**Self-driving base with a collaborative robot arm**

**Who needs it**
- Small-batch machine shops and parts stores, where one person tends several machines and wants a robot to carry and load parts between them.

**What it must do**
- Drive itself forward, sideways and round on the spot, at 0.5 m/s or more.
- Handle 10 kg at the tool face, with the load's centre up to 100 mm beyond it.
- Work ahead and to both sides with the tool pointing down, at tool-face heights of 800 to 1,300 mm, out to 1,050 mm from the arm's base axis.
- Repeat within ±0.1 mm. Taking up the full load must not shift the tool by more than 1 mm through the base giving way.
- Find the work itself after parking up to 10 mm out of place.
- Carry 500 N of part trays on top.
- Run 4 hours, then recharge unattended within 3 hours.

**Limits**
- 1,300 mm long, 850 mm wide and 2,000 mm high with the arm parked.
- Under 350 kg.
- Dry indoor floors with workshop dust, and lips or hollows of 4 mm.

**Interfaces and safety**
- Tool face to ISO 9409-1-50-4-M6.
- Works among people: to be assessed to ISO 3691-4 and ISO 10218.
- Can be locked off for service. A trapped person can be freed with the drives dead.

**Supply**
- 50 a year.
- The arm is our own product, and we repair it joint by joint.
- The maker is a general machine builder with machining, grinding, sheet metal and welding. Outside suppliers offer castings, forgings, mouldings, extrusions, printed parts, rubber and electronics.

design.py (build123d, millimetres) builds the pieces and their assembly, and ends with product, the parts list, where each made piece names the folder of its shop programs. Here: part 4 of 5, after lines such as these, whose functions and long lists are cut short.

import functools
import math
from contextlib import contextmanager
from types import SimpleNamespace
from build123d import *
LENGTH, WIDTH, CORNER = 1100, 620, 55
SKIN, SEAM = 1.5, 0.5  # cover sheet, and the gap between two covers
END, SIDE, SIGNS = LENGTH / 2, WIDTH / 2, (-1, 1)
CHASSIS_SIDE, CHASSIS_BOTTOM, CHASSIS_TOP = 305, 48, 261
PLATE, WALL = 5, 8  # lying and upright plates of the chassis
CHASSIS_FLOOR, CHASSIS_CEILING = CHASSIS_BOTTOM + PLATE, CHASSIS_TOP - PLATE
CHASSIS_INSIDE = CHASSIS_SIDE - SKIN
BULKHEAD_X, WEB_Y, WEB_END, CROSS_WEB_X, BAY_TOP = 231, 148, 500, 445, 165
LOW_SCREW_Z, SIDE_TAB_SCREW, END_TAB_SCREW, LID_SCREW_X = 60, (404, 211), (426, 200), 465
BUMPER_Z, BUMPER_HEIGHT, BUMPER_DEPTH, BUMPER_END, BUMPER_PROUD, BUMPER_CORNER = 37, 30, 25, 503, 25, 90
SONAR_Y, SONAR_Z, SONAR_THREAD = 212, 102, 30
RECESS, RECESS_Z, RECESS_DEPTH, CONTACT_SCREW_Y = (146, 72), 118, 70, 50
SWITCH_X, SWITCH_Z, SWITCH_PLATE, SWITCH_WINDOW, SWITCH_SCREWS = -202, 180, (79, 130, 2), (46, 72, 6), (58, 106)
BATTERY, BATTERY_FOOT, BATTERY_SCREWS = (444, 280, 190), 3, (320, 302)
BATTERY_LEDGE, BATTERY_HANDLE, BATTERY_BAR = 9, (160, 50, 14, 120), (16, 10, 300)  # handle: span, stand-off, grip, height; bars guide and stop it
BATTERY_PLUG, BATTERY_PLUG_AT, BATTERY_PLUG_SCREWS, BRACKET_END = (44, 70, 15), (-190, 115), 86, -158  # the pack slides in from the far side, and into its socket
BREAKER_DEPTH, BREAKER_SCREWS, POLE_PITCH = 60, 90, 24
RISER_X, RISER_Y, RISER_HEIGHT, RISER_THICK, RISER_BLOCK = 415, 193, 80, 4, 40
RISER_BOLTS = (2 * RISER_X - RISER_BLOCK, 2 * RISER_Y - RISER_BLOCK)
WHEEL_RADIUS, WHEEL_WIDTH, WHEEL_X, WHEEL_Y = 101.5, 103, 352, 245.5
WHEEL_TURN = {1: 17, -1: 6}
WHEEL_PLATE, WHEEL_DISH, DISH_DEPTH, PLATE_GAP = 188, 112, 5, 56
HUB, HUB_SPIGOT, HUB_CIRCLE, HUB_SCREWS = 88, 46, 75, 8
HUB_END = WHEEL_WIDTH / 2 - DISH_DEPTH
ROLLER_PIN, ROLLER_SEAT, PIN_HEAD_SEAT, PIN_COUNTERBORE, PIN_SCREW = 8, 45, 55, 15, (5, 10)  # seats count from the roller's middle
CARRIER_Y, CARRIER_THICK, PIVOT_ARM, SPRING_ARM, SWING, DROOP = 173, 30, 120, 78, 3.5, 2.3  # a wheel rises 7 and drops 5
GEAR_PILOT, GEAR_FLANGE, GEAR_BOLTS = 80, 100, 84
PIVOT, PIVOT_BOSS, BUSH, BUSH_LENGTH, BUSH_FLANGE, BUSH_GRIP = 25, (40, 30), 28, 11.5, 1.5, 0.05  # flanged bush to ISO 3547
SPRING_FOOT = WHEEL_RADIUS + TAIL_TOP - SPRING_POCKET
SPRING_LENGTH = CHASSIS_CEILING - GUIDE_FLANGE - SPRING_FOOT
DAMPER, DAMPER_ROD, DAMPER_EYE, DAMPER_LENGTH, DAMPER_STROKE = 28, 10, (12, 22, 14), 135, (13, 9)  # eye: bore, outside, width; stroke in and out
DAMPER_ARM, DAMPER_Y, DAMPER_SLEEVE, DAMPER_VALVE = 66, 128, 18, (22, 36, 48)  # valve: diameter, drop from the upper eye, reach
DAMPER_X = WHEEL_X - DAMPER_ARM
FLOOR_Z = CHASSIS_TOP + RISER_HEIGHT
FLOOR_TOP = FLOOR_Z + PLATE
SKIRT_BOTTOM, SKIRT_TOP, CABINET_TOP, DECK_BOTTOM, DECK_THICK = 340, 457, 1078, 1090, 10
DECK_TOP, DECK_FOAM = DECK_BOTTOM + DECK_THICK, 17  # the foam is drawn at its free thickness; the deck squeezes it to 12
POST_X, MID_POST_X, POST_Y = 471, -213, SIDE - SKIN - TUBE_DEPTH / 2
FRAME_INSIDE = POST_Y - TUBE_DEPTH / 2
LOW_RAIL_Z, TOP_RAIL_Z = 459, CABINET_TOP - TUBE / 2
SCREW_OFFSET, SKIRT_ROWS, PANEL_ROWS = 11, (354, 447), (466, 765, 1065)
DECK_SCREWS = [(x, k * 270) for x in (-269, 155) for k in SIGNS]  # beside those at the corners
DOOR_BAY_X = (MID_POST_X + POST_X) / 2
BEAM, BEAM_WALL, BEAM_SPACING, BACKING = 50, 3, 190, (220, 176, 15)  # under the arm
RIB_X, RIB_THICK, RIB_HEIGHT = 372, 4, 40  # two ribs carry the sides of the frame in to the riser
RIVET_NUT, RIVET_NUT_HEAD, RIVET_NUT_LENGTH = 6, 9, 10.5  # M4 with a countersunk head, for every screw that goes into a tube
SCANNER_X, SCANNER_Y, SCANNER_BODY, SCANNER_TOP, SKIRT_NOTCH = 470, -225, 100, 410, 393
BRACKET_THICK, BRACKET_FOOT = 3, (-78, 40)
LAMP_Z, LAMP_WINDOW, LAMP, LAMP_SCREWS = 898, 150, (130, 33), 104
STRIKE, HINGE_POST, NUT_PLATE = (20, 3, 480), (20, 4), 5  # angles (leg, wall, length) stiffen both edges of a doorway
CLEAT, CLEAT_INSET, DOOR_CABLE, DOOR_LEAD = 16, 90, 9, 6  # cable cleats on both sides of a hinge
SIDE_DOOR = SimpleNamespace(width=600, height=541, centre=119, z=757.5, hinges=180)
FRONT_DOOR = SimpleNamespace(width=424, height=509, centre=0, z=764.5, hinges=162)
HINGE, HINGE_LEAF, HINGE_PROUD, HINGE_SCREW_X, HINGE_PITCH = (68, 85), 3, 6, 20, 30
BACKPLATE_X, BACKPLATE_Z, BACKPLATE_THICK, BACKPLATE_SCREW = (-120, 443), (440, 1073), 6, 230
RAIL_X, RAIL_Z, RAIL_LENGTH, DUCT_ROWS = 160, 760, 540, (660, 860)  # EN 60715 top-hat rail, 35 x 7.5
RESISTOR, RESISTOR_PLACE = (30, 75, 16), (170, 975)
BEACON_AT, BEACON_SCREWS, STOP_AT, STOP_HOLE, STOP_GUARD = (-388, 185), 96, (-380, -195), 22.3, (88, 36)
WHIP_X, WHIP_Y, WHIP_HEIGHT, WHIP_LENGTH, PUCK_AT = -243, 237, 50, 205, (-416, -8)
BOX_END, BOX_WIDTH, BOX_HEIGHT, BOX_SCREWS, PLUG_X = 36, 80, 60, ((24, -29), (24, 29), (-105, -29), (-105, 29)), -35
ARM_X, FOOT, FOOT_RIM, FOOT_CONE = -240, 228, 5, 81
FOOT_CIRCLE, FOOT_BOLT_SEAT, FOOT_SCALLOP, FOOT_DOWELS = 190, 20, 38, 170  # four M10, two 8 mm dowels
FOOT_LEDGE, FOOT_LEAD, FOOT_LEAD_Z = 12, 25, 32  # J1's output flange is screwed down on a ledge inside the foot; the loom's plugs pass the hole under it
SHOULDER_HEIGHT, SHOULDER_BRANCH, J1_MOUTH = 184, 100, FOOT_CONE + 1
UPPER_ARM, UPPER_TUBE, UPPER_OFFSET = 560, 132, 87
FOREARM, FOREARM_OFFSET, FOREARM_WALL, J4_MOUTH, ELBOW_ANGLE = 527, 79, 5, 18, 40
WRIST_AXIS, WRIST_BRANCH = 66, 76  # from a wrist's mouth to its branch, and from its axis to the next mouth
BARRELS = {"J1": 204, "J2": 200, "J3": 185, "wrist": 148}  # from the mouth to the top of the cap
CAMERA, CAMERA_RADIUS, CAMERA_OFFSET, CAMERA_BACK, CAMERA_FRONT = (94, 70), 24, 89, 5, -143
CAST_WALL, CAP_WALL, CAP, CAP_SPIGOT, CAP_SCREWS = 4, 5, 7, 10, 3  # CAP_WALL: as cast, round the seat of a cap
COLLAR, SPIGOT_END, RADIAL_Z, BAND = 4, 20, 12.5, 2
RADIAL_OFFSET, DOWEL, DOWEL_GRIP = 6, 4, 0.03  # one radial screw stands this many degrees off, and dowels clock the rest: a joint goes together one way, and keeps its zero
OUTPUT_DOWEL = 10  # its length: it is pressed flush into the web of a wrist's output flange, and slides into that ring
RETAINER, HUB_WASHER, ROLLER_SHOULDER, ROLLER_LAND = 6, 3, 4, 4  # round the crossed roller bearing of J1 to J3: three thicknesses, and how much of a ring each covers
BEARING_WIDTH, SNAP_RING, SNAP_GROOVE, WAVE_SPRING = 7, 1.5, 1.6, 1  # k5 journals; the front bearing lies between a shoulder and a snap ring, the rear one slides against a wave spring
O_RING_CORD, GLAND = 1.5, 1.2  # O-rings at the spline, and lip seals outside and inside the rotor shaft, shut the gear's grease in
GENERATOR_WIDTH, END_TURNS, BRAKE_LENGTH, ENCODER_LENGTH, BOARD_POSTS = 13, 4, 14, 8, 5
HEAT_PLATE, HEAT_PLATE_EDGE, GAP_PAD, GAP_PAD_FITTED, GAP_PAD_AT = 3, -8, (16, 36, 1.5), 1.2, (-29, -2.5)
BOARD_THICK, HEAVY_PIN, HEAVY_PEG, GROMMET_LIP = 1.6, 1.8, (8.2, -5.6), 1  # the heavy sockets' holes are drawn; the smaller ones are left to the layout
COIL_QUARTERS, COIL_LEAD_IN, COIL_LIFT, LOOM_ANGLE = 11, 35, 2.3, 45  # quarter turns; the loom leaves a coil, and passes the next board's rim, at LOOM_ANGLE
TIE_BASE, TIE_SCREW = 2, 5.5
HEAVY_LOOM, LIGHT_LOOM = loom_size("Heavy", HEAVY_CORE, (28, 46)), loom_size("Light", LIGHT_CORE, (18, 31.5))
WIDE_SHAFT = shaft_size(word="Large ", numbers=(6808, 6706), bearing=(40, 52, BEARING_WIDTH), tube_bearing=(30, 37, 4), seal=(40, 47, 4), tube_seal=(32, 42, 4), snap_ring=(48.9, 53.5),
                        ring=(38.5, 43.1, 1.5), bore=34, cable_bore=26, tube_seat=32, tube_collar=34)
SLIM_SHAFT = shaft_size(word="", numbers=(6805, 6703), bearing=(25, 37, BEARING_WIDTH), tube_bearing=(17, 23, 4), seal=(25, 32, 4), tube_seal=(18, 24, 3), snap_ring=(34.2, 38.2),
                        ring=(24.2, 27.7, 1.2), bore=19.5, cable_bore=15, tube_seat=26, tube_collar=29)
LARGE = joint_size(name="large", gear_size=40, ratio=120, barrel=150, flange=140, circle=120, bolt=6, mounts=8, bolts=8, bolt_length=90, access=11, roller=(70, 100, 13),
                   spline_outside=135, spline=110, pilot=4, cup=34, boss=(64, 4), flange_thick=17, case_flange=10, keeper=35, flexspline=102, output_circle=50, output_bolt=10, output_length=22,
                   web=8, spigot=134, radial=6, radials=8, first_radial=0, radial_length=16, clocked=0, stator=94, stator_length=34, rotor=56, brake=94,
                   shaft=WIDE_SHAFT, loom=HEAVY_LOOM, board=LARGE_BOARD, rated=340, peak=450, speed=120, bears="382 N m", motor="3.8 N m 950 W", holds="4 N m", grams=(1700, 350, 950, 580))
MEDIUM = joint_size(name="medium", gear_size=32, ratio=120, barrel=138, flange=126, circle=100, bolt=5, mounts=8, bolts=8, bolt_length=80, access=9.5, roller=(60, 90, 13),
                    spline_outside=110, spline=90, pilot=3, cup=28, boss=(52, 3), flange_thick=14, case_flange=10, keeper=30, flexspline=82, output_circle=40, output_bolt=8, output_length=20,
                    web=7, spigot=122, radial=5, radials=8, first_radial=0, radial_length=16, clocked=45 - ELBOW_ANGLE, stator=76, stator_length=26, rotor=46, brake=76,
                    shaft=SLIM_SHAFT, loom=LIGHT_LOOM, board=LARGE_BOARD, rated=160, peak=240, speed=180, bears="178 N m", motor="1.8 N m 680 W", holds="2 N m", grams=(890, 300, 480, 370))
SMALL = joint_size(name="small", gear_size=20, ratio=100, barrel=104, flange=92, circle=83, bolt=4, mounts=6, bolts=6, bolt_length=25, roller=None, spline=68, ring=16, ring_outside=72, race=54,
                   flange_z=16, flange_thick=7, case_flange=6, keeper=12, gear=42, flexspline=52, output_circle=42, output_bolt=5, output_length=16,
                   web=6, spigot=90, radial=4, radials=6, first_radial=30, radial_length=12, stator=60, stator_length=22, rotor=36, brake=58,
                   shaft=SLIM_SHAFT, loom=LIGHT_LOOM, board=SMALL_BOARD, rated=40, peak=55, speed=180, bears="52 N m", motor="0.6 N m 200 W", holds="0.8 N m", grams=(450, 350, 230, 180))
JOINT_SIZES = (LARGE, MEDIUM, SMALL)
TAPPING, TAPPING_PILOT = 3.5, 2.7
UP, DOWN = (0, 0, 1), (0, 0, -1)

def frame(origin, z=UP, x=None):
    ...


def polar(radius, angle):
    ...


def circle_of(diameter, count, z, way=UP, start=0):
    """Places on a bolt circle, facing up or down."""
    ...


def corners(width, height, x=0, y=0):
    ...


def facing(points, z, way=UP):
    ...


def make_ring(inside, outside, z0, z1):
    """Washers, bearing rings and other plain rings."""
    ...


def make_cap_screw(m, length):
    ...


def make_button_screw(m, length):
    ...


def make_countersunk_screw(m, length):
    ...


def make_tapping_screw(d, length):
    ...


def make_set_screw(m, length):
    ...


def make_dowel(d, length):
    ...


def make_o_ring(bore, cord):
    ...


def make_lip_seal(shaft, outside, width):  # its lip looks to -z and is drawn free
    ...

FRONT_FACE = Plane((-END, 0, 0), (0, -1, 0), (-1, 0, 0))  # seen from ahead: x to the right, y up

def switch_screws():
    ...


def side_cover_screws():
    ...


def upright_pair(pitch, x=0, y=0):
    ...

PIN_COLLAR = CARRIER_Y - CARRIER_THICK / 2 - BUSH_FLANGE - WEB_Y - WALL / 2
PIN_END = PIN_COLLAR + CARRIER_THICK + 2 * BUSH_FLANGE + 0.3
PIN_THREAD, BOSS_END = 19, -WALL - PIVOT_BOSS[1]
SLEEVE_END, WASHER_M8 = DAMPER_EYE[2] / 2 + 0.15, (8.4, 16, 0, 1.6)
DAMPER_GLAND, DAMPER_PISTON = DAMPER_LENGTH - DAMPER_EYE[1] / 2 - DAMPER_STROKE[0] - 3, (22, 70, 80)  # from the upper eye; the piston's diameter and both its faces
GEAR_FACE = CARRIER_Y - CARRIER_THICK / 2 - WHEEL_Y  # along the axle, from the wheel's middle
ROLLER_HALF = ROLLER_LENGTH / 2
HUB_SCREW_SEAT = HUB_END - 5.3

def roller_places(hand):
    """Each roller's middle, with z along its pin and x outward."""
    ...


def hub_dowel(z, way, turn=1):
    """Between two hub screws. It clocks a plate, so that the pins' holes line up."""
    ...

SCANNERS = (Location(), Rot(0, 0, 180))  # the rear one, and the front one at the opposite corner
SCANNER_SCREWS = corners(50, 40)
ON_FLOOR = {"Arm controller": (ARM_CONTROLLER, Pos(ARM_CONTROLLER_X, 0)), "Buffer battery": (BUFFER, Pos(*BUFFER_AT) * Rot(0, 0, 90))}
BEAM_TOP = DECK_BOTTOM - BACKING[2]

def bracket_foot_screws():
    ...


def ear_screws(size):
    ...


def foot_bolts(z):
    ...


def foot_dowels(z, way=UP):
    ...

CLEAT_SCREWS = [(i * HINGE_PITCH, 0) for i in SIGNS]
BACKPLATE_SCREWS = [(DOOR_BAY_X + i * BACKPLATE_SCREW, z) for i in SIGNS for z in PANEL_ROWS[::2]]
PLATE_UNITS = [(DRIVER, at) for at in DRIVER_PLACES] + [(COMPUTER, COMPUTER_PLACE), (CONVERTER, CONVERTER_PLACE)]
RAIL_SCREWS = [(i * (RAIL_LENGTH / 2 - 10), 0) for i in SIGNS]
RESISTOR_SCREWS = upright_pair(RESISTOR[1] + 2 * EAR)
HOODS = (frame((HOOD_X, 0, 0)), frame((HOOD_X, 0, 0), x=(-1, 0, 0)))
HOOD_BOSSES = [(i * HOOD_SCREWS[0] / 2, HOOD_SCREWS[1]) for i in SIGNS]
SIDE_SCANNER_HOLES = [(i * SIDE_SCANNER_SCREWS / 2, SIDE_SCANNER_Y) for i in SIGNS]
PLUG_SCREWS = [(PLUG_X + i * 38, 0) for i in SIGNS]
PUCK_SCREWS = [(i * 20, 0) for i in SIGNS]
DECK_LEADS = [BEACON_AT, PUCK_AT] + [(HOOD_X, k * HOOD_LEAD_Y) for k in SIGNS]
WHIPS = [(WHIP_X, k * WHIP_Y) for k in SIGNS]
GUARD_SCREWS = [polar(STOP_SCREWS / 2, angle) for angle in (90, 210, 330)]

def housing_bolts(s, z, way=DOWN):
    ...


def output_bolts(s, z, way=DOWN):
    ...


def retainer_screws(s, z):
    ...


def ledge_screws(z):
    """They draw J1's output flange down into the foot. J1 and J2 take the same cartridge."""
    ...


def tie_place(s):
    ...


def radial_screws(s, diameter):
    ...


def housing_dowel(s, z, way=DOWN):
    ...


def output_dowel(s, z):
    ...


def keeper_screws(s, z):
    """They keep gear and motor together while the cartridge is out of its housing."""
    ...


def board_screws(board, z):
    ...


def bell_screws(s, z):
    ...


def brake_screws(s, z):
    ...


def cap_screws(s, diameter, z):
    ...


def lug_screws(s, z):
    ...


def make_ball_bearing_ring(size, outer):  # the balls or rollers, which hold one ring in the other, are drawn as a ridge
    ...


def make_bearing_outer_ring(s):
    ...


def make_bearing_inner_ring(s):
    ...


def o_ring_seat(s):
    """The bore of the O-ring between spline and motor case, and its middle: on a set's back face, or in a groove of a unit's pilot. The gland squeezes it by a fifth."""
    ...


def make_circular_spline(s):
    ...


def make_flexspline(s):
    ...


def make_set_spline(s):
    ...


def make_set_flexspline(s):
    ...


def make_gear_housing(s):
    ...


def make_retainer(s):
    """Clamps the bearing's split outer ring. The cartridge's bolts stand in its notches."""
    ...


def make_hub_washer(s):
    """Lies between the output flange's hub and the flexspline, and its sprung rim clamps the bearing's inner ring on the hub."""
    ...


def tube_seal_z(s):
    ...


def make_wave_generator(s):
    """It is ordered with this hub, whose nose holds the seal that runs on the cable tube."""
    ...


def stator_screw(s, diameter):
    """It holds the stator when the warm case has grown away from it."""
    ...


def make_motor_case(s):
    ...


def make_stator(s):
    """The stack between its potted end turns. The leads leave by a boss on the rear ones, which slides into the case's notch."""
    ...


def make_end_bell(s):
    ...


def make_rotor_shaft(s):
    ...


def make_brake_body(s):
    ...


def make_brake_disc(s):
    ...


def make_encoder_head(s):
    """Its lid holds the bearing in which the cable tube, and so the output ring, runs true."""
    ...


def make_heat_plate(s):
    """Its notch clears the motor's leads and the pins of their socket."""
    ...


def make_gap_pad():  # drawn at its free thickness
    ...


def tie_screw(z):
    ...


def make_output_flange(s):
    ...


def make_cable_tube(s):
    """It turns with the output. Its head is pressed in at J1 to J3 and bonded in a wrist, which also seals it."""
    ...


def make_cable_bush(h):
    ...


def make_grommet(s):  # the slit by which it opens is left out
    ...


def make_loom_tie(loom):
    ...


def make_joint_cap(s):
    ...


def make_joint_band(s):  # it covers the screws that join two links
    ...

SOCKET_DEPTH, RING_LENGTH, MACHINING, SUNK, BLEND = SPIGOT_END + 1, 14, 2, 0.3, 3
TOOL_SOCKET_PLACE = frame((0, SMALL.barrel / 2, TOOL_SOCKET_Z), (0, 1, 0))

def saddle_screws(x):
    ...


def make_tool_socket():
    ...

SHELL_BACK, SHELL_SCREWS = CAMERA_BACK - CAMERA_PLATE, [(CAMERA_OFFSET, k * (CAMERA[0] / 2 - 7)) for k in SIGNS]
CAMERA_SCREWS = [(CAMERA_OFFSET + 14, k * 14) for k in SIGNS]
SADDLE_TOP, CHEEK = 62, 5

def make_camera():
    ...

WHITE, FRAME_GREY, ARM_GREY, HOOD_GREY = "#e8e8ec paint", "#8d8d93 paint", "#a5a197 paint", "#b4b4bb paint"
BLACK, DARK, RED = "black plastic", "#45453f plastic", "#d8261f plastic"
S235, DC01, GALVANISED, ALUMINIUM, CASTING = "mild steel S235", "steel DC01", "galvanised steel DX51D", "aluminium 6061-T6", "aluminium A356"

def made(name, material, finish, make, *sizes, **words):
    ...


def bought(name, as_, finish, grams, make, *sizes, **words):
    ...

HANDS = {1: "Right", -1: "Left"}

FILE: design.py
bought("Camera", "smart vision camera 3 W with lens, fed by Power over Ethernet", BLACK, 160, make_camera)
bought("Tool socket", "press-in M8 connector socket, 24 V 2 A and CAN", "steel", 5, make_tool_socket, material="brass C360")
bought("Housing dowel", "ISO2338 4x24", "steel", 0, make_dowel, DOWEL, 24)
bought("Case dowel", "ISO2338 4x16", "steel", 0, make_dowel, DOWEL, 16)
bought("Output dowel", f"ISO2338 {DOWEL}x{OUTPUT_DOWEL}", "steel", 0, make_dowel, DOWEL, OUTPUT_DOWEL)
bought("Gap pad", "soft insulating thermal gap pad 5 W/mK, 16x36x1.5, self-adhesive", "#7fa6c9 rubber", 3, make_gap_pad, material="silicone")
for loom in (HEAVY_LOOM, LIGHT_LOOM):
    bought(f"{loom.name} loom tie", f"screw-on cable tie mount with a tie round {loom.thick:.1f}x{loom.width:.1f}", BLACK, 0.5, make_loom_tie, loom, material="PA6")


def for_shaft(h, name):
    return (h.word + name).capitalize()


def by(size):
    return "x".join(f"{value:g}" for value in size)


BEARING_STEEL, GEAR_STEEL = "bearing steel 100Cr6", "alloy steel 42CrMo4"
for side, outer in (("inner", False), ("outer", True)):
    bought(f"Bearing {side}", f"BEARING {SLIM_SHAFT.numbers[0]}", "steel", 0, make_ball_bearing_ring, SLIM_SHAFT.bearing, outer)
    bought(f"Large bearing {side}", f"thin section ball bearing {WIDE_SHAFT.numbers[0]}-2RS, {by(WIDE_SHAFT.bearing)}", "steel", 16, make_ball_bearing_ring, WIDE_SHAFT.bearing, outer, material=BEARING_STEEL)
for h, weight in ((WIDE_SHAFT, 2), (SLIM_SHAFT, 1)):
    spring = h.spring_bore, h.bearing_outside - 0.5
    for side, outer in (("inner", False), ("outer", True)):
        bought(for_shaft(h, f"tube bearing {side}"), f"thin section ball bearing {h.numbers[1]}-2RS, {by(h.tube_bearing)}", "steel", 2 * weight, make_ball_bearing_ring, h.tube_bearing, outer, material=BEARING_STEEL)
    bought(for_shaft(h, "snap ring"), f"snap ring SB {h.bearing_outside} for a bore, flat wire", "blackened steel", 2.5 * weight, make_ring, *h.snap_ring, 0, SNAP_RING, material="spring steel")
    bought(for_shaft(h, "shaft ring"), f"snap ring SW {h.journal} for a shaft, flat wire", "blackened steel", 1.5 * weight, make_ring, *h.ring[:2], 0, h.ring[2], material="spring steel")
    bought(for_shaft(h, "shaft seal"), f"rotary shaft seal {by(h.seal)}", "black rubber", 3 * weight, make_lip_seal, *h.seal, material="rubber NBR")
    bought(for_shaft(h, "tube seal"), f"rotary shaft seal {by(h.tube_seal)}", "black rubber", 2 * weight, make_lip_seal, *h.tube_seal, material="rubber NBR")
    bought(for_shaft(h, "wave spring"), f"wave spring washer {by(spring)} for a {h.bearing_outside} mm bearing, 60 N at 1 mm", "steel", weight, make_ring, *spring, 0, WAVE_SPRING, material="spring steel")
    bought(for_shaft(h, "cable bush"), f"ribbed push-in cable bush for a {h.cable_bore} mm hole", BLACK, weight, make_cable_bush, h, material="PA6")
for size in JOINT_SIZES:
    word, h, (gear_grams, bearing_grams, motor_grams, brake_grams) = size.name.title(), size.shaft, size.grams
    gear = f"strain wave reducer size {size.gear_size}, high-torque series, {size.ratio}:1, rated {size.bears}, " + ("cup component set" if size.roller else "with sealed crossed roller output bearing")
    motor, brake, encoder = f"frameless motor {size.stator} mm 48 V {size.motor}", f"spring-applied brake 24 V {size.holds}", f"dual ring absolute encoder {size.brake} mm, 19 bit, multi-turn without battery, 5 V"
    o_ring = round(o_ring_seat(size)[0] - (0 if size.roller else 1))
    made(f"{word} motor case", ALUMINIUM, "aluminium", make_motor_case, size)
    made(f"{word} end bell", ALUMINIUM, "aluminium", make_end_bell, size)
    made(f"{word} rotor shaft", GEAR_STEEL, "steel", make_rotor_shaft, size)
    made(f"{word} output flange", ALUMINIUM, "aluminium", make_output_flange, size)
    made(f"{word} cable tube", "steel C45", "steel", make_cable_tube, size)
    made(f"{word} cap", ALUMINIUM, ARM_GREY, make_joint_cap, size)
    made(f"{word} band", "rubber EPDM", "#a5a197 plastic", make_joint_band, size)
    if size.cooled:
        made(f"{word} heat plate", ALUMINIUM, "aluminium", make_heat_plate, size)
    if size.roller:
        made(f"{word} gear housing", ALUMINIUM, "aluminium", make_gear_housing, size)
        made(f"{word} retainer", S235, "zinc steel", make_retainer, size)
        made(f"{word} hub washer", "spring steel", "steel", make_hub_washer, size)
        sold_as = f"sealed crossed roller bearing RB{size.roller[0]}{size.roller[2]}UU, {by(size.roller)}"
        for side, outer in (("inner", False), ("outer", True)):
            bought(f"{word} output bearing {side} ring", sold_as, "steel", bearing_grams / 2, make_ball_bearing_ring, size.roller, outer, material=BEARING_STEEL)
    else:
        for side, make in (("inner", make_bearing_inner_ring), ("outer", make_bearing_outer_ring)):
            bought(f"{word} output bearing {side} ring", gear, "steel", bearing_grams / 2, make, size, material=GEAR_STEEL)
    for name, share, make in (("circular spline", 0.6, make_set_spline if size.roller else make_circular_spline), ("flexspline", 0.12, make_set_flexspline if size.roller else make_flexspline),
                              ("wave generator", 0.28, make_wave_generator)):
        bought(f"{word} {name}", gear, "steel", round(share * gear_grams), make, size, material=GEAR_STEEL)
    bought(f"{word} O-ring", f"ORING {o_ring}x{O_RING_CORD}", "black rubber", 0, make_o_ring, o_ring_seat(size)[0], O_RING_CORD, material="rubber NBR")
    bought(f"{word} grommet", f"split grommet for a {size.board.hole} mm hole and flat cable {size.loom.thick:.1f}x{size.loom.width:.1f}", "black rubber", 2, make_grommet, size, material="silicone")
    bought(f"{word} stator", motor, "copper", round(0.72 * motor_grams), make_stator, size, material="electrical steel M270-35A")
    bought(f"{word} rotor", motor, "blackened steel", round(0.28 * motor_grams), make_ring, h.rotor_seat, size.rotor, size.stator_z + END_TURNS, size.rear_bearing - END_TURNS + 1, material=S235)
    bought(f"{word} brake", brake, "blackened steel", round(0.85 * brake_grams), make_brake_body, size, material=S235)
    bought(f"{word} brake disc", brake, "steel", round(0.15 * brake_grams), make_brake_disc, size, material=S235)
    bought(f"{word} encoder head", encoder, "#2b5fa8 paint", 40, make_encoder_head, size, material=ALUMINIUM)
    bought(f"{word} motor encoder ring", encoder, "steel", 9, make_ring, h.encoder_seat, h.encoder_ring, size.ring_z, size.encoder_z + 3, material=S235)
    bought(f"{word} output encoder ring", encoder, "steel", 11, make_ring, h.tube_journal, h.encoder_ring, size.output_ring_z, size.output_ring_z + 2.5, material=S235)


# ---------------------------------------------------------------- putting it together
places, bodies, joins, joints, loops, stops, couples, drives, springs, wheels = {}, {"base": []}, [], [], [], [], [], [], [], []
order = []
benches = [order]
SCREW_KINDS = {"Cap": ("ISO4762 M", make_cap_screw), "Button": ("ISO7380 M", make_button_screw), "Countersunk": ("ISO10642 M", make_countersunk_screw),
               "Set": ("ISO4026 M", make_set_screw), "Tapping": ("TAPPING ", make_tapping_screw)}


def point(place, *at):
    return [round(v, 4) for v in (place * Pos(*at)).position]


def toward(place, *way):
    return [round(b - a, 6) for a, b in zip(place.position, (place * Pos(*way)).position)]


def copy(name, place, body="base"):
    places.setdefault(name, []).append(place)
    bodies.setdefault(body, []).append(f"{name}-{len(places[name])}")
    return bodies[body][-1]


def step(copies, way=None, travel=60, beyond=()):
    """beyond: the further moves of what comes in round a corner."""
    if not way or not benches[-1]:
        route = {}
    elif beyond:
        route = {"path": [[travel * v for v in way], *map(list, beyond)]}
    else:
        route = {"from": list(way), "travel": travel}
    benches[-1].append({"put": list(copies), **route})


def fit(name, place, way=None, travel=60, body="base", **held):
    """Places a copy in a step of its own; weld=[...], press=[...] or glue=[...] join it to others."""
    new = copy(name, place, body)
    step([new], way, travel)
    joins.extend([new, other, how] for how, others in held.items() for other in others)
    return new


def lay_in(name, place, how, body):
    """Places what has no straight way in: a ring that is opened or squeezed."""
    new = copy(name, place, body)
    benches[-1].append({"put": [new], "in_place": how})
    return new


@contextmanager
def aside(name, way, travel, beyond=()):
    """What is fitted in here is built on the bench, and then put in as one."""
    benches.append([])
    yield
    steps = benches.pop()
    benches[-1].append({"group": name, "steps": steps})
    step(["@" + name], way, travel, beyond)


def screws(kind, m, length, seats, body="base", on=Location(), beyond=(), sunk=0):  # those in wheels, suspension and arm take thread locker, which no join names
    """Screws at seats that look out of the work; those that come from the same side share a step. sunk: how deep the seats lie in it."""
    standard, make = SCREW_KINDS[kind]
    name, sides = f"{kind} screw {standard.split(' ')[1]}{m}x{length}", {}
    bought(name, f"{standard}{m}x{length}", "steel", 0, make, m, length)
    for seat in seats:
        sides.setdefault(tuple(toward(on * seat, *UP)), []).append(copy(name, on * seat, body))
    for way, copies in sides.items():
        step(copies, way, length + sunk + 8, beyond)


def rivet_nuts(tube, k, y, spots):
    """Set in the face of a tube that looks toward k, at y."""
    nuts = [copy("Rivet nut", frame((x, y, z), (0, k, 0))) for x, z in spots]
    step(nuts, (0, k, 0), RIVET_NUT_LENGTH + 5)
    joins.extend([nut, tube, "crimp"] for nut in nuts)


def hinge(name, on, moves, place, **words):
    joints.append({"name": name, "type": "hinge", "on": on, "moves": moves, "at": point(place, 0, 0, 0), "axis": toward(place, *UP), **words})


def on_side(k, y, thick=SKIN):
    """A flat cover on the near (-1) or far (1) side, whose outer face is y from the middle."""
    return frame((0, y if k > 0 else thick - y, 0), (0, -1, 0), (1, 0, 0))


def side_seats(k, y, spots):
    return [frame((x, k * y, z), (0, k, 0)) for x, z in spots]


ENDS = {"front": Location(), "rear": Rot(0, 0, 180)}
QUARTERS = {"front left": (-1, -1), "front right": (-1, 1), "rear left": (1, -1), "rear right": (1, 1)}
AHEAD, FLIP = Location(FRONT_FACE), Rot(0, 180, 0)
SOCKET_BRACKET = on_side(-1, BATTERY[1] / 2 + 2 * BATTERY_PLUG[2] + PLATE, PLATE)


def pivot(i, k):
    """On the outer face of a web, looking outward."""
    return frame((i * (WHEEL_X + PIVOT_ARM), k * (WEB_Y + WALL / 2), WHEEL_RADIUS), (0, k, 0), UP)


def weld_chassis():
    base = fit("Base plate", Pos(0, 0, CHASSIS_BOTTOM))
    bulkheads = {i: fit("Bulkhead", frame((i * BULKHEAD_X, 0, CHASSIS_FLOOR), (1, 0, 0), (0, 1, 0)), UP, weld=[base]) for i in SIGNS}
    upright = lambda i, y: frame((0, y, 0), (0, -i, 0), (i, 0, 0))
    webs = {(i, k): fit("Web", upright(i, k * WEB_Y), UP, 220, weld=[base, bulkheads[i]]) for i, k in QUARTERS.values()}
    for (i, k), web in webs.items():
        fit("Pivot boss", pivot(i, k) * Pos(0, 0, BOSS_END), (0, -k, 0), weld=[web])
    for i in SIGNS:
        fit("Cross web", frame((i * CROSS_WEB_X, 0, CHASSIS_FLOOR), (1, 0, 0), (0, 1, 0)), UP, 220, weld=[base, webs[i, -1], webs[i, 1]])
    top = fit("Top plate", Pos(0, 0, CHASSIS_CEILING), UP, weld=[*bulkheads.values(), *webs.values()])
    width, thick, length = BATTERY_BAR
    fit("Battery bar", frame((-length / 2, -BATTERY_SCREWS[1] / 2 - BATTERY_LEDGE - width / 2, CHASSIS_FLOOR + thick / 2), (1, 0, 0), (0, 1, 0)), (0, -1, 0), 160, weld=[base])
    for i in SIGNS:
        guide = frame((i * (BULKHEAD_X - WALL / 2 - width / 2), CHASSIS_INSIDE, CHASSIS_CEILING - thick / 2), (0, -1, 0), (1, 0, 0))
        fit("Battery bar", guide, (0, 1, 0), length + 10, weld=[top, bulkheads[i]])
    fit("Socket bracket", SOCKET_BRACKET, (0, -1, 0), 160, weld=[base, bulkheads[-1]])
    fit("Breaker bracket", on_side(-1, CHASSIS_INSIDE, PLATE), (0, -1, 0), weld=[top, bulkheads[-1]])
    for i, k in QUARTERS.values():
        fit("Cover tab", upright(i, k * (CHASSIS_INSIDE - PLATE / 2)), (0, k, 0), weld=[top])
    blocks = {(i, k): fit("Riser block", Pos(i * RISER_BOLTS[0] / 2, k * RISER_BOLTS[1] / 2, CHASSIS_TOP), UP, weld=[top]) for i, k in QUARTERS.values()}
    middle = CHASSIS_TOP + RISER_HEIGHT / 2
    for k in SIGNS:
        fit("Riser side", Pos(0, 0, middle) * on_side(k, RISER_Y, RISER_THICK), UP, 100, weld=[top, blocks[-1, k], blocks[1, k]])
        fit("Riser end", frame((k * (RISER_X - RISER_THICK), 0, middle), (k, 0, 0), (0, 1, 0)), UP, 100, weld=[top, blocks[k, -1], blocks[k, 1]])
    return base, {end: fit("Bumper rail", turn * Pos(0, 0, BUMPER_Z), toward(turn, -1, 0, 0), 100, weld=[base]) for end, turn in ENDS.items()}


def build_wheel(quarter, hand, axle):
    wheel, out = f"{quarter} wheel", toward(axle, *UP)
    with aside(wheel, out, 130):
        fit(f"{HANDS[hand]} inner plate", axle * Rot(180, 0, 0), body=wheel)
        with aside(f"{quarter} hub", out, 60):
            hub = fit("Wheel hub", axle, body=wheel)
            for at in hub_dowel(PLATE_GAP / 2 - 10, UP) + hub_dowel(10 - PLATE_GAP / 2, DOWN):
                fit("Dowel", axle * at, toward(axle * at, *UP), 40, wheel, press=[hub])
        fit(f"{HANDS[hand]} outer plate", axle, out, body=wheel)
        screws("Cap", 5, 80, circle_of(HUB_CIRCLE, HUB_SCREWS, HUB_SCREW_SEAT), wheel, axle)
        treads = []
        for n, place in enumerate(roller_places(hand), 1):
            at, roller = axle * place, f"{quarter} roller {n}"
            with aside(roller, toward(at, 1, 0, 0), 60):
                core = fit("Roller core", at, body=roller)
                treads.append(fit("Roller tread", at, toward(at, *UP), 90, roller, overmould=[core]))
                for end in (at, at * FLIP):
                    for name in ("Needle bearing", "Thrust washer"):
                        fit(name, end * Pos(0, 0, ROLLER_HALF), toward(end, *UP), 20, roller, press=[core])
            fit("Roller pin", at, toward(at, *UP), 135, wheel)
            for end in (at, at * FLIP):
                fit("Pin screw", end * Pos(0, 0, PIN_HEAD_SEAT), toward(end, *UP), 40, wheel)
            hinge(roller, wheel, roller, at)
    wheels.append([wheel, *treads])


def upper_eye(i, k):
    return frame((i * DAMPER_X, k * DAMPER_Y, WHEEL_RADIUS + DAMPER_LENGTH), (0, -k, 0), UP)


def fit_damper(quarter, i, k):
    """It is lowered through the top plate, inboard of the web."""
    carrier, damper, plunger, inward, upper = f"{quarter} carrier", f"{quarter} damper", f"{quarter} damper rod", (0, -k, 0), upper_eye(i, k)
    lower = upper * Pos(-DAMPER_LENGTH, 0)
    ends, lowered = (("Upper", upper, "base", 35), ("Lower", lower, carrier, 55)), [(0, 0, 200)]
    with aside(damper, inward, 60, lowered):
        step([copy("Damper", upper, damper), copy("Damper rod", upper, plunger)])
        for end, eye, body, length in ends:
            fit(f"{end} damper sleeve", eye, (0, k, 0), 25, body)
    for end, eye, body, length in ends:
        fit("Damper washer", eye * Pos(0, 0, SLEEVE_END), inward, 60, body)
        screws("Cap", 8, length, [Pos(0, 0, SLEEVE_END + WASHER_M8[-1])], body, eye, lowered, sunk=35)
    hinge(damper, "base", damper, upper)
    joints.append({"name": plunger, "type": "slide", "on": damper, "moves": plunger, "at": point(upper, -DAMPER_GLAND, 0, 0), "axis": list(UP), "range": [-DAMPER_STROKE[1], DAMPER_STROKE[0]]})
    loops.append({"between": [plunger, carrier], "at": point(lower, 0, 0, 0), "axis": list(inward)})


def build_wheel_drive(quarter, i, k):
    carrier, wheel, hand, out, inward = f"{quarter} carrier", f"{quarter} wheel", i * k, (0, k, 0), (0, -k, 0)
    pin, centre = pivot(i, k), frame((i * WHEEL_X, k * WHEEL_Y, WHEEL_RADIUS), out, UP)
    axle, strut = centre * Rot(0, 0, WHEEL_TURN[hand]), Pos(i * (WHEEL_X - SPRING_ARM), k * CARRIER_Y, 0)
    fit("Pivot pin", pin, out)
    fit("End washer", pin * Pos(0, 0, BOSS_END) * FLIP, inward)
    screws("Button", 10, 20, [Pos(0, 0, BOSS_END - 4) * FLIP], on=pin)
    with aside(carrier, out, 320):
        arm = fit("Carrier", frame((i * WHEEL_X, k * CARRIER_Y, WHEEL_RADIUS), (0, -i, 0), (i, 0, 0)), body=carrier)
        fit("Pivot bush", pin * Pos(0, 0, PIN_COLLAR + BUSH_FLANGE) * FLIP, inward, 20, carrier, press=[arm])
        fit("Pivot bush", pin * Pos(0, 0, PIN_COLLAR + BUSH_FLANGE + CARRIER_THICK), out, 20, carrier, press=[arm])
        motor = [copy("Gear motor", centre, carrier), copy("Gear motor axle", axle, wheel)]
        step(motor, inward, 150)
        screws("Cap", 8, 30, facing(corners(GEAR_BOLTS, GEAR_BOLTS), GEAR_FACE - 10, DOWN), carrier, centre)
        fit("Wheel key", axle, toward(axle, 1, 0, 0), 20, wheel)
        spring = fit("Suspension spring", strut * Pos(0, 0, SPRING_FOOT), UP)
        guide = fit("Spring guide", strut * Pos(0, 0, CHASSIS_CEILING) * FLIP, UP, 150)
    screws("Countersunk", 6, 16, [Pos(0, 0, CHASSIS_TOP)], on=strut)
    fit("End washer", pin * Pos(0, 0, PIN_END), out)
    screws("Button", 10, 20, [Pos(0, 0, PIN_END + 4)], on=pin)
    build_wheel(quarter, hand, axle)
    fit("End washer", axle * Pos(0, 0, HUB_END), out, body=wheel)
    screws("Button", 10, 25, [Pos(0, 0, HUB_END + 4)], wheel, axle)
    hinge(carrier, "base", carrier, frame(pin.position + Vector(0, k * 20, 0), (0, i, 0)), range=[-DROOP, SWING])
    hinge(wheel, carrier, wheel, frame(centre.position, (0, 1, 0)))
    fit_damper(quarter, i, k)
    stops.extend([{"joint": carrier, "at": SWING, "between": [arm, guide]}, {"joint": carrier, "at": -DROOP, "between": [arm, "Base plate-1"]}])
    springs.append({"copy": spring, "from": [carrier, point(strut, 0, 0, SPRING_FOOT)], "to": ["base", point(strut, 0, 0, SPRING_FOOT + SPRING_LENGTH)]})
    drives.append({"joint": wheel, "by": motor, "rated": 57, "peak": 114, "speed": 318, "brake": True})

def cover_chassis(rails):
    near, jack = on_side(-1, CHASSIS_SIDE), SOCKET_BRACKET * Pos(*BATTERY_PLUG_AT)
    breaker = near * Pos(SWITCH_X, SWITCH_Z)
    step([copy("Battery socket", jack)], (0, -1, 0), 40, [(80, 0, 0), (0, -130, 0)])
    screws("Button", 4, 10, facing(upright_pair(BATTERY_PLUG_SCREWS), PLATE + 4), on=jack)
    step([copy("Battery breaker", breaker)], (0, 1, 0), 20, [(80, 0, 0), (0, -100, 0)])
    screws("Countersunk", 4, 12, facing(upright_pair(BREAKER_SCREWS), -SUNK), on=breaker)
    fit("Battery", Pos(0, 0, CHASSIS_FLOOR), (0, 1, 0), 500)
    screws("Cap", 5, 8, facing(corners(*BATTERY_SCREWS), CHASSIS_FLOOR + BATTERY_FOOT))
    for end, turn in ENDS.items():
        out, inward = toward(turn, -1, 0, 0), toward(turn, 1, 0, 0)
        fit("Safety edge", turn * Pos(0, 0, BUMPER_Z), out, glue=[rails[end]])
        with aside(f"{end} cover", out, 160):
            cover = fit(f"{end.title()} cover", turn)
            fit("End lid", turn * Pos(0, 0, CHASSIS_TOP - SKIN), UP, weld=[cover])
            if end == "front":
                recess = AHEAD * Pos(0, RECESS_Z, -SKIN - RECESS_DEPTH)
                fit("Charging recess", recess, inward, 90, weld=[cover])
                fit("Charging contacts", recess * Pos(0, 0, SKIN), out, 90)
                screws("Button", 4, 10, facing([(i * CONTACT_SCREW_Y, 0) for i in SIGNS], 0, DOWN), on=recess)
            for i in SIGNS:
                sonar = turn * AHEAD * Pos(i * SONAR_Y, SONAR_Z, 0)
                fit("Sonar", sonar, out)
                fit("Sonar nut", sonar * Pos(0, 0, -SKIN) * FLIP, inward)
        screws("Button", 4, 6, [seat for k in SIGNS for seat in side_seats(k, CHASSIS_SIDE, [(-END_TAB_SCREW[0], END_TAB_SCREW[1])])], on=turn)
        screws("Button", 4, 8, facing([(-LID_SCREW_X, k * WEB_Y) for k in SIGNS], CHASSIS_TOP), on=turn)
    fit("Switch side cover", near, (0, -1, 0))
    fit("Switch plate", breaker * Pos(0, 0, SKIN), (0, -1, 0))
    screws("Button", 4, 10, side_seats(-1, CHASSIS_SIDE + SWITCH_PLATE[2], switch_screws()))
    fit("Plain side cover", on_side(1, CHASSIS_SIDE), (0, 1, 0))
    for k in SIGNS:
        screws("Button", 4, 8, side_seats(k, CHASSIS_SIDE, side_cover_screws()[:2]))
        screws("Button", 4, 6, side_seats(k, CHASSIS_SIDE, side_cover_screws()[2:]))


def fit_cleat(place, screw, body="base"):
    fit("Cleat", place, toward(place, *UP), body=body)
    screws("Button", 4, screw, facing(CLEAT_SCREWS, CLEAT), body, place)


def build_cabinet_frame():
    with aside("cabinet frame", UP, 120):
        floor, posts, low_rails, top_rails = fit("Floor plate", Pos(0, 0, FLOOR_Z)), {}, {}, {}
        ribs = [fit("Floor rib", frame((i * RIB_X, 0, FLOOR_TOP), (1, 0, 0), (0, 1, 0)), UP, weld=[floor]) for i in SIGNS]
        for k in SIGNS:
            for x in (-POST_X, MID_POST_X, POST_X):
                posts[x, k] = fit("Middle post" if x == MID_POST_X else "Corner post", frame((x, k * POST_Y, FLOOR_TOP), UP, (-k, 0, 0)), UP, weld=[floor])
            for name, left, right, rib in (("Short rail", -POST_X, MID_POST_X, ribs[0]), ("Long rail", MID_POST_X, POST_X, ribs[1])):
                for rails, z, under in ((low_rails, LOW_RAIL_Z, [rib]), (top_rails, TOP_RAIL_Z, [])):
                    rails[left, k] = fit(name, frame(((left + right) / 2, k * POST_Y, z), (1, 0, 0), UP), (0, k, 0), weld=[posts[left, k], posts[right, k], *under])
        for i in SIGNS:
            fit("End rail", frame((i * POST_X, 0, TOP_RAIL_Z), (0, 1, 0), UP), UP, weld=[posts[i * POST_X, k] for k in SIGNS])
        beams = [fit("Arm beam", frame((ARM_X + i * BEAM_SPACING / 2, 0, BEAM_TOP - BEAM / 2), (0, 1, 0), UP), UP, 80, weld=[top_rails[left, k] for k in SIGNS]) for i, left in zip(SIGNS, (-POST_X, MID_POST_X))]
        fit("Backing plate", Pos(ARM_X, 0, BEAM_TOP), UP, weld=beams)
        for k in SIGNS:
            for x in (-POST_X, 0, POST_X):
                fit("Deck pad", Pos(x, k * POST_Y, CABINET_TOP), UP, weld=[posts[x, k] if x else top_rails[MID_POST_X, k]])
        for x, y in DECK_SCREWS:
            fit("Deck pad", Pos(x, y, CABINET_TOP) * Rot(0, 0, 90), UP, weld=[top_rails[-POST_X if x < MID_POST_X else MID_POST_X, y / abs(y)]])
        for (x, k), post in posts.items():
            rows = PANEL_ROWS + SKIRT_ROWS * (x != MID_POST_X)
            rivet_nuts(post, k, k * (SIDE - SKIN), [(x + i * SCREW_OFFSET, z) for i in SIGNS for z in rows])
        for k in SIGNS:
            rivet_nuts(low_rails[MID_POST_X, k], k, k * (SIDE - SKIN), [(DOOR_BAY_X, PANEL_ROWS[0]), (0, SKIRT_ROWS[1])])
            rivet_nuts(top_rails[MID_POST_X, k], k, k * (SIDE - SKIN), [(DOOR_BAY_X, PANEL_ROWS[2])])
        for rails, z in ((low_rails, PANEL_ROWS[0]), (top_rails, PANEL_ROWS[2])):
            rivet_nuts(rails[MID_POST_X, 1], -1, FRAME_INSIDE, [spot for spot in BACKPLATE_SCREWS if spot[1] == z])
        rivet_nuts(low_rails[MID_POST_X, -1], 1, -FRAME_INSIDE, [(SIDE_CLEATS[0].position.X + x, PANEL_ROWS[0]) for x, y in CLEAT_SCREWS])
        fit_cleat(SIDE_CLEATS[0], 25)
        for turn in SCANNERS:
            at = turn * Pos(SCANNER_X, SCANNER_Y, 0)
            fit("Scanner bracket", at * Pos(0, 0, FLOOR_TOP), UP, 80)
            screws("Cap", 5, 8, facing(bracket_foot_screws(), FLOOR_TOP + BRACKET_THICK), on=at)
            fit("Scanner", at, DOWN, 100)
            screws("Button", 4, 10, facing(SCANNER_SCREWS, SCANNER_TOP + BRACKET_THICK), on=at)
    screws("Cap", 10, 25, facing(corners(*RISER_BOLTS), FLOOR_TOP))


SWITCHGEAR = frame((0, FRAME_INSIDE - BACKPLATE_THICK, 0), (0, -1, 0), (1, 0, 0))
PRECHARGE_RELAY, BRAKE_RELAY = ("Precharge relay", -100), ("Brake relay", 420)
RAIL_UNITS = (PRECHARGE_RELAY, ("Control fuse", -70), ("Contactor", -10), ("Contactor", 50), ("Fuse holder", 130), ("Safety controller", 225), ("Output module", 300), ("Terminal strip", 368), BRAKE_RELAY)


def fit_switchgear():
    near = (0, -1, 0)
    fit("Floor seal", Pos(0, 0, FLOOR_TOP), UP, glue=["Floor plate-1"])
    for name, (size, place) in ON_FLOOR.items():
        fit(name, Pos(0, 0, FLOOR_TOP) * place, UP)
        screws("Button", 4, 8, facing(ear_screws(size), FLOOR_TOP + 2), on=place)
    with aside("backplate", near, 35, [(0, 0, 700)]):
        fit("Backplate", SWITCHGEAR * Pos(0, 0, -BACKPLATE_THICK))
        for name, (size, at) in zip(("Wheel driver", "Wheel driver", "Computer", "Converter"), PLATE_UNITS):
            fit(name, SWITCHGEAR * Pos(*at), near)
            screws("Button", 4, 8, facing(ear_screws(size), 2), on=SWITCHGEAR * Pos(*at))
        fit("Precharge resistor", SWITCHGEAR * Pos(*RESISTOR_PLACE), near)
        screws("Button", 4, 8, facing(RESISTOR_SCREWS, 2), on=SWITCHGEAR * Pos(*RESISTOR_PLACE))
        for z in DUCT_ROWS:
            fit("Cable duct", SWITCHGEAR * Pos(RAIL_X, z), near)
            screws("Button", 4, 8, facing(RAIL_SCREWS, 2), on=SWITCHGEAR * Pos(RAIL_X, z))
        rail = fit("Top hat rail", SWITCHGEAR * Pos(RAIL_X, RAIL_Z), near)
        screws("Button", 4, 8, facing(RAIL_SCREWS, 1), on=SWITCHGEAR * Pos(RAIL_X, RAIL_Z))
        for name, x in RAIL_UNITS:
            fit(name, SWITCHGEAR * Pos(x, RAIL_Z), (1, 0, 0), 560 - x, clamp=[rail])
    screws("Button", 4, 16, facing(BACKPLATE_SCREWS, 0), on=SWITCHGEAR, beyond=[(0, -125, 0), (0, 0, 700)])


def fit_deck():
    top, below = Pos(0, 0, DECK_TOP), lambda spots: facing(spots, -DECK_THICK, DOWN)
    with aside("deck", UP, 90):
        deck = fit("Deck", Pos(0, 0, DECK_BOTTOM))
        for at in DECK_LEADS:
            fit("Cable bush", Pos(*at, DECK_BOTTOM), DOWN, 20, press=[deck])
        beacon = top * Pos(*BEACON_AT) * Rot(0, 0, -30)
        step([copy(name, beacon) for name in ("Beacon base", "Beacon lens", "Beacon cap")], UP)
        screws("Button", 4, 12, circle_of(BEACON_SCREWS, 2, 6), on=beacon)
        stop = top * Pos(*STOP_AT)
        with aside("stop", UP, 100):
            fit("Stop guard", stop)
            fit("Stop button", stop, UP, 100)
            fit("Stop button nut", stop * FLIP, DOWN)
        screws("Tapping", TAPPING, 19, below(GUARD_SCREWS), on=stop)
        fit("Puck antenna", top * Pos(*PUCK_AT), UP)
        screws("Button", 4, 16, below(PUCK_SCREWS), on=top * Pos(*PUCK_AT))
        for hood in HOODS:
            step([copy(name, top * hood) for name in ("Side scanner", "Side scanner cap")], UP)
            screws("Button", 4, 16, below(SIDE_SCANNER_HOLES), on=top * hood)
            fit("Scanner hood", top * hood, UP, 100)
            screws("Tapping", TAPPING, 19, below(HOOD_BOSSES), on=top * hood)
        fit("Arm plug", top * Pos(PLUG_X, 0), UP)
        screws("Button", 4, 10, facing(PLUG_SCREWS, 3), on=top)
        fit("Deck seal", Pos(0, 0, CABINET_TOP), DOWN, glue=[deck])
        for at in foot_dowels(-DECK_THICK):
            fit("Dowel", top * Pos(ARM_X, 0) * at, UP, 30, press=[deck])
        fit("Arm foot", top * Pos(ARM_X, 0), UP)
        fit("Connector box", top, UP, 90)
        screws("Tapping", TAPPING, 19, below(BOX_SCREWS), on=top)
        for at in WHIPS:
            fit("Whip antenna", top * Pos(*at), UP)
            fit("Antenna nut", Pos(*at, DECK_BOTTOM) * FLIP, DOWN)
    screws("Countersunk", 6, 20, facing(corners(2 * POST_X, 2 * POST_Y) + DECK_SCREWS, DECK_TOP))
    screws("Cap", 10, 45, foot_bolts(FOOT_BOLT_SEAT), on=top * Pos(ARM_X, 0))


# The arm as it stands: z of each joint's frame runs into its housing, and x toward the housing's branch or tube.
ARM_Z = DECK_TOP + SHOULDER_HEIGHT
ELBOW_X, ALONG_FOREARM = ARM_X + UPPER_ARM, Vector(-polar(1, ELBOW_ANGLE)[0], 0, polar(1, ELBOW_ANGLE)[1])
FOREARM_PLACE = frame((ELBOW_X, SHOULDER_BRANCH, ARM_Z), (0, 1, 0), ALONG_FOREARM)
J1 = frame((ARM_X, 0, DECK_TOP + J1_MOUTH), UP, (0, 1, 0))
J2 = frame((ARM_X, SHOULDER_BRANCH, ARM_Z), (0, 1, 0), (1, 0, 0))
J3 = frame((ELBOW_X, SHOULDER_BRANCH, ARM_Z), (0, 1, 0), (-1, 0, 0))
J4 = FOREARM_PLACE * frame((FOREARM, 0, -J4_MOUTH), DOWN, (-1, 0, 0))
J5 = frame(J4.position + Vector(-WRIST_AXIS, WRIST_BRANCH, 0), (1, 0, 0), (0, -1, 0))
J6 = frame(J5.position + Vector(-WRIST_BRANCH, -WRIST_AXIS, 0), (0, 1, 0), (1, 0, 0))
TOOL = frame(J6.position, (0, 1, 0), UP)
WRIST_SOCKET = frame((WRIST_BRANCH, 0, WRIST_AXIS), (1, 0, 0), UP)
COIL_START = Rot(0, 0, 90 * COIL_QUARTERS + COIL_LEAD_IN - LOOM_ANGLE)  # x: the way from an output flange's hub into its coil
LINKS = ("base", "shoulder", "upper arm", "forearm", "wrist 1", "wrist 2", "tool")


def axis(number, s, at, out, length, shown, travel=360):
    """J1 and J2 lie in the link that they move, the others in the link before it."""
    parent, child = LINKS[number - 1: number + 1]
    housing, output = (child, parent) if number < 3 else (parent, child)
    return SimpleNamespace(name=f"J{number}", s=s, at=at, out=out, end=length - CAP, parent=parent, child=child, housing=housing, output=output, range=[-travel - shown, travel - shown])


AXES = (axis(1, LARGE, J1, Pos(ARM_X, 0, DECK_TOP + J1_MOUTH), BARRELS["J1"], 0),
        axis(2, LARGE, J2, frame(J2.position, (0, 1, 0), UP), BARRELS["J2"], 90),
        axis(3, MEDIUM, J3, FOREARM_PLACE, BARRELS["J3"], ELBOW_ANGLE - 180, travel=160),
        axis(4, SMALL, J4, J5 * WRIST_SOCKET, BARRELS["wrist"], ELBOW_ANGLE),
        axis(5, SMALL, J5, J6 * WRIST_SOCKET, BARRELS["wrist"], 0),
        axis(6, SMALL, J6, TOOL, BARRELS["wrist"], 0))


def build_gear_set(a):
    """The output flange is pressed into the bearing while a sleeve backs the inner ring. Gives the flexspline and the cable tube."""
    s, at, fixed = a.s, a.at, a.housing
    word, inward, outward = s.name.title(), toward(at, *UP), toward(at, *DOWN)
    fit(f"{word} gear housing", at, body=fixed)
    rings = [copy(f"{word} output bearing {side} ring", at * Pos(0, 0, RETAINER), body) for side, body in (("inner", a.output), ("outer", fixed))]
    step(rings, outward, 30)
    fit(f"{word} retainer", at, outward, 20, fixed)
    screws("Countersunk", 5, 16, retainer_screws(s, 0), fixed, at)
    flange = fit(f"{word} output flange", a.out, outward, 40, a.output, press=rings[:1])
    tube = fit(f"{word} cable tube", a.out, outward, s.tube_end + 30, a.output, press=[flange])
    fit(for_shaft(s.shaft, "cable bush"), a.out * Pos(0, 0, -s.web), outward, 25, a.output, press=[tube])
    fit(f"{word} hub washer", a.out * Pos(0, 0, s.ring), inward, s.tube_end, a.output)
    flexspline = fit(f"{word} flexspline", a.out, inward, s.tube_end, a.output)
    screws("Cap", s.output_bolt, s.output_length, output_bolts(s, s.cup_z + s.boss[1], UP), a.output, a.out)
    lay_in(f"{word} O-ring", at * Pos(0, 0, s.flange_z - s.pilot - GLAND / 2), "opened", fixed)
    fit(f"{word} circular spline", at, inward, s.tube_end, fixed)
    return flexspline, tube


def build_gear_unit(a):
    """Nothing is pressed into the unit: the tube slides in up to its collar with oil-proof anaerobic retaining compound. Gives the flexspline and the cable tube."""
    s, at, fixed = a.s, a.at, a.housing
    word, outward = s.name.title(), toward(at, *DOWN)
    inner_ring, flexspline = copy(f"{word} output bearing inner ring", a.out, a.output), copy(f"{word} flexspline", a.out, a.output)
    step([copy(f"{word} circular spline", at, fixed), copy(f"{word} output bearing outer ring", at, fixed), inner_ring, flexspline])
    lay_in(f"{word} O-ring", at * Pos(0, 0, o_ring_seat(s)[1]), "opened", fixed)
    tube = fit(f"{word} cable tube", a.out, outward, s.tube_end + 10, a.output, glue=[inner_ring])
    return flexspline, tube


def build_cartridge(a):
    """Each press goes straight into the shaft, none through a bearing's balls, and both encoder rings are bonded in sight against a shoulder."""
    s, at, fixed, turning = a.s, a.at, a.housing, f"{a.name} rotor"
    word, inward, outward, sized = s.name.title(), toward(at, *UP), toward(at, *DOWN), functools.partial(for_shaft, a.s.shaft)

    def bearing(name, z, inner):
        rings = [copy(sized(f"{name} inner"), at * Pos(0, 0, z), inner), copy(sized(f"{name} outer"), at * Pos(0, 0, z), fixed)]
        step(rings, inward, 70)
        return rings

    case = fit(f"{word} motor case", at, body=fixed)
    front = bearing("bearing", s.front_bearing, turning)
    lay_in(sized("snap ring"), at * Pos(0, 0, s.front_bearing + BEARING_WIDTH + SNAP_GROOVE - SNAP_RING), "opened", fixed)
    stator = fit(f"{word} stator", at, inward, 50, fixed, press=[case])
    screws("Set", 4, 6, stator_screw(s, s.stator + 12), fixed, at)
    with aside(turning, inward, s.case_end):
        shaft = fit(f"{word} rotor shaft", at, body=turning)
        rotor = fit(f"{word} rotor", at, inward, 80, turning, press=[shaft])
    if s.roller:
        lay_in(sized("shaft ring"), at * Pos(0, 0, s.shaft_ring_z), "opened", turning)
    fit(sized("shaft seal"), at * Pos(0, 0, s.gear + 1), outward, 30, fixed, press=[case])
    generator = fit(f"{word} wave generator", at, outward, 30, turning, press=[shaft])
    fit(sized("tube seal"), at * Pos(0, 0, tube_seal_z(s)), outward, 20, turning, press=[generator])
    rear = bearing("bearing", s.rear_bearing, turning)
    fit(sized("wave spring"), at * Pos(0, 0, s.rear_bearing + BEARING_WIDTH), inward, 40, fixed)
    fit(f"{word} end bell", at, inward, 40, fixed)
    screws("Cap", 3, 12, bell_screws(s, s.bell_end), fixed, at)
    if s.roller:
        lay_in(f"{word} O-ring", at * Pos(0, 0, o_ring_seat(s)[1]), "opened", fixed)
    with aside(f"{a.name} gear", outward, s.tube_end):
        flexspline, tube = build_gear_set(a) if s.roller else build_gear_unit(a)
    if s.roller:
        screws("Countersunk", 4, s.keeper, keeper_screws(s, s.seat - SUNK), fixed, at)
    else:
        screws("Cap", 3, s.keeper, keeper_screws(s, s.flange_z), fixed, at)
    step([copy(f"{word} brake", at, fixed), copy(f"{word} brake disc", at, turning)], inward, 30)
    fit(f"{word} motor encoder ring", at, inward, 20, turning, glue=[shaft])
    fit(f"{word} output encoder ring", a.out, inward, 20, a.output, glue=[tube])
    with aside(f"{a.name} encoder", inward, 20):
        head = fit(f"{word} encoder head", at, body=fixed)
        steady = bearing("tube bearing", s.tube_bearing, a.output)
    screws("Countersunk", 3, 30, brake_screws(s, s.encoder_z + ENCODER_LENGTH), fixed, at)
    joins.extend([inner, shaft, "press"] for inner in (front[0], rear[0]))
    joins.extend([outer, seat, "glue"] for outer, seat in ((front[1], case), (steady[1], head)))
    hinge(a.name, a.parent, a.child, at, range=a.range)
    hinge(turning, fixed, turning, at * Pos(0, 0, s.stator_z))
    couples.append({"follows": turning, "drive": a.name, "ratio": s.ratio if fixed == a.child else -s.ratio, "between": [generator, flexspline], "unit": True})
    drives.append({"joint": a.name, "by": [stator, rotor], "rated": s.rated, "peak": s.peak, "speed": s.speed, "brake": True})


def fit_cartridge(a, housing):
    s, at, word, inward, outward = a.s, a.at, a.s.name.title(), toward(a.at, *UP), toward(a.at, *DOWN)
    fit("Case dowel" if s.roller else "Housing dowel", at * housing_dowel(s, s.seat + 8)[0], outward, s.seat + 20, a.housing, press=[housing])
    with aside(f"{a.name} cartridge", outward, s.board_z + 10):
        build_cartridge(a)
    screws("Cap", s.bolt, s.bolt_length, housing_bolts(s, s.bolt_z), a.housing, at, sunk=s.bolt_z + SPIGOT_END)
    if not s.roller:
        with aside(f"{a.name} output", outward, 30):
            flange = fit(f"{word} output flange", a.out, body=a.output)
            fit("Output dowel", a.out * output_dowel(s, OUTPUT_DOWEL - s.web)[0], inward, 20, a.output, press=[flange])
            fit("Cable bush", a.out * Pos(0, 0, -s.web), outward, 25, a.output, press=[flange])
        screws("Countersunk", s.output_bolt, s.output_length, output_bolts(s, -s.web), a.output, a.out)
    fit(f"{s.loom.name} loom tie", a.out * tie_place(s), outward, 30, a.output)
    screws("Countersunk", 3, 6, tie_screw(-TIE_BASE), a.output, a.out * tie_place(s), sunk=SPIGOT_END)
    if s.cooled:
        plate = fit(f"{word} heat plate", at * Pos(0, 0, s.lug_z), inward, 60, a.housing)
        screws("Button", 3, 10, lug_screws(s, s.lug_z + HEAT_PLATE), a.housing, at)
        fit("Gap pad", at * Pos(*GAP_PAD_AT, s.lug_z + HEAT_PLATE), inward, 60, a.housing, glue=[plate])
    with aside(f"{a.name} board", inward, 70):
        board = fit(s.board.name, at * Pos(0, 0, s.board_z), body=a.housing)
        plugs = [copy(plug, at * Pos(x, y, s.board_z + BOARD_THICK) * Rot(0, 0, turn), a.housing) for plug, x, y, turn in s.board.sockets.values()]
        step(plugs, inward, 30)
        joins.extend([plug, board, "solder"] for plug in plugs)
    screws("Button", 3, 6, board_screws(s.board, s.board_z + BOARD_THICK), a.housing, at)
    joins.append([lay_in(f"{word} grommet", a.out * COIL_START * Pos(0, 0, s.board_z), "opened", a.housing), board, "press"])


def join_link(a):
    screws("Countersunk", a.s.radial, a.s.radial_length, radial_screws(a.s, a.s.socket - 2 * SUNK), a.output, a.out)


def build_arm():
    for name, link, place, cartridges, a in (("Shoulder housing", "shoulder", J1, AXES[:1], AXES[0]), ("Upper arm", "upper arm", J2, AXES[1:3], AXES[1]), ("Forearm", "forearm", FOREARM_PLACE, AXES[3:4], AXES[2]),
                                             ("Wrist housing", "wrist 1", J5, AXES[4:5], AXES[3]), ("Wrist housing", "wrist 2", J6, AXES[5:], AXES[4])):
        with aside(link, toward(a.at, *(UP if a.housing == link else DOWN)), 40):
            housing = fit(name, place, body=link)
            for own in cartridges:
                fit_cartridge(own, housing)
        if a.parent != "base":
            join_link(a)
    flange = fit("Tool flange", TOOL, toward(TOOL, *DOWN), 40, "tool")
    join_link(AXES[5])
    fit("Tool socket", TOOL * TOOL_SOCKET_PLACE, toward(TOOL, 0, 1, 0), 20, "tool", press=[flange])
    for a in AXES:
        word = a.s.name.title()
        if a.parent != "base":
            lay_in(f"{word} band", a.out, "opened", a.output)
        fit(f"{word} cap", a.at * Pos(0, 0, a.end), toward(a.at, *UP), 30, a.housing)
        screws("Countersunk", 3, 8, cap_screws(a.s, a.s.barrel - SUNK, a.end), a.housing, a.at)
    fit("Camera mount", TOOL, UP, 30, "tool")
    screws("Button", 4, 20, saddle_screws(SADDLE_TOP), "tool", TOOL)
    fit("Camera", TOOL, toward(TOOL, *DOWN), 70, "tool")
    screws("Button", 4, 12, facing(CAMERA_SCREWS, CAMERA_BACK), "tool", TOOL)
    shell = fit("Camera shell", TOOL, toward(TOOL, *DOWN), 150, "tool")
    screws("Tapping", TAPPING, 13, facing(SHELL_SCREWS, CAMERA_BACK), "tool", TOOL)
    fit("Camera window", TOOL, toward(TOOL, *DOWN), 20, "tool", glue=[shell])


def mount_arm():
    """It is built on the bench, lowered into its foot, and screwed from inside the cabinet."""
    with aside("arm", UP, 40):
        build_arm()
    screws("Cap", LARGE.bolt, 25, ledge_screws(-SPIGOT_END - FOOT_LEDGE), on=AXES[0].out, beyond=[(0, 0, -200), (-400, 0, 0)])


FRONT_DOORWAY = AHEAD * Pos(FRONT_DOOR.centre, FRONT_DOOR.z, 0)
SIDE_DOORWAY = on_side(-1, SIDE) * Pos(SIDE_DOOR.centre, SIDE_DOOR.z, SKIN)
LAMP_CORNERS = [frame((CORNER - END, k * (SIDE - CORNER), LAMP_Z), UP, (-1, k, 0)) for k in SIGNS]


def cleat_behind(door, face, y):
    return face * Pos(door.width / 2 - CLEAT_INSET, y, -SKIN - NUT_PLATE) * FLIP


# The cleat below each doorway, and the one on its door
SIDE_CLEATS = frame((DOOR_BAY_X + BACKPLATE_SCREW - HINGE_PITCH, -FRAME_INSIDE, PANEL_ROWS[0]), (0, 1, 0), (-1, 0, 0)), cleat_behind(SIDE_DOOR, SIDE_DOORWAY, 40)
FRONT_CLEATS = cleat_behind(FRONT_DOOR, FRONT_DOORWAY, -FRONT_DOOR.height / 2 - 30), cleat_behind(FRONT_DOOR, FRONT_DOORWAY, 5)


def weld_cleat(place, sheet, body="base"):
    fit("Nut plate", place * FLIP * Rot(0, 0, 90), toward(place, *UP), body=body, weld=[sheet])
    fit_cleat(place, 20, body)


def frame_doorway(name, door, face, panel):
    """Gives the strike and its pad."""
    inward, strike = toward(face, *DOWN), face * frame((-door.width / 2 - 5, 0, -SKIN - STRIKE[0]), (0, -1, 0), (1, 0, 0))
    fit(f"{name} hinge post", face * frame((door.width / 2 + HINGE_SCREW_X - HINGE_POST[0] / 2, 0, -SKIN), (0, 1, 0), (1, 0, 0)), inward, weld=[panel])
    angle = fit("Door strike", strike, inward, weld=[panel])
    return angle, fit("Door pad", strike * Pos(STRIKE[1] + 1, STRIKE[1], 0), toward(face, 1, 0, 0), glue=[angle])
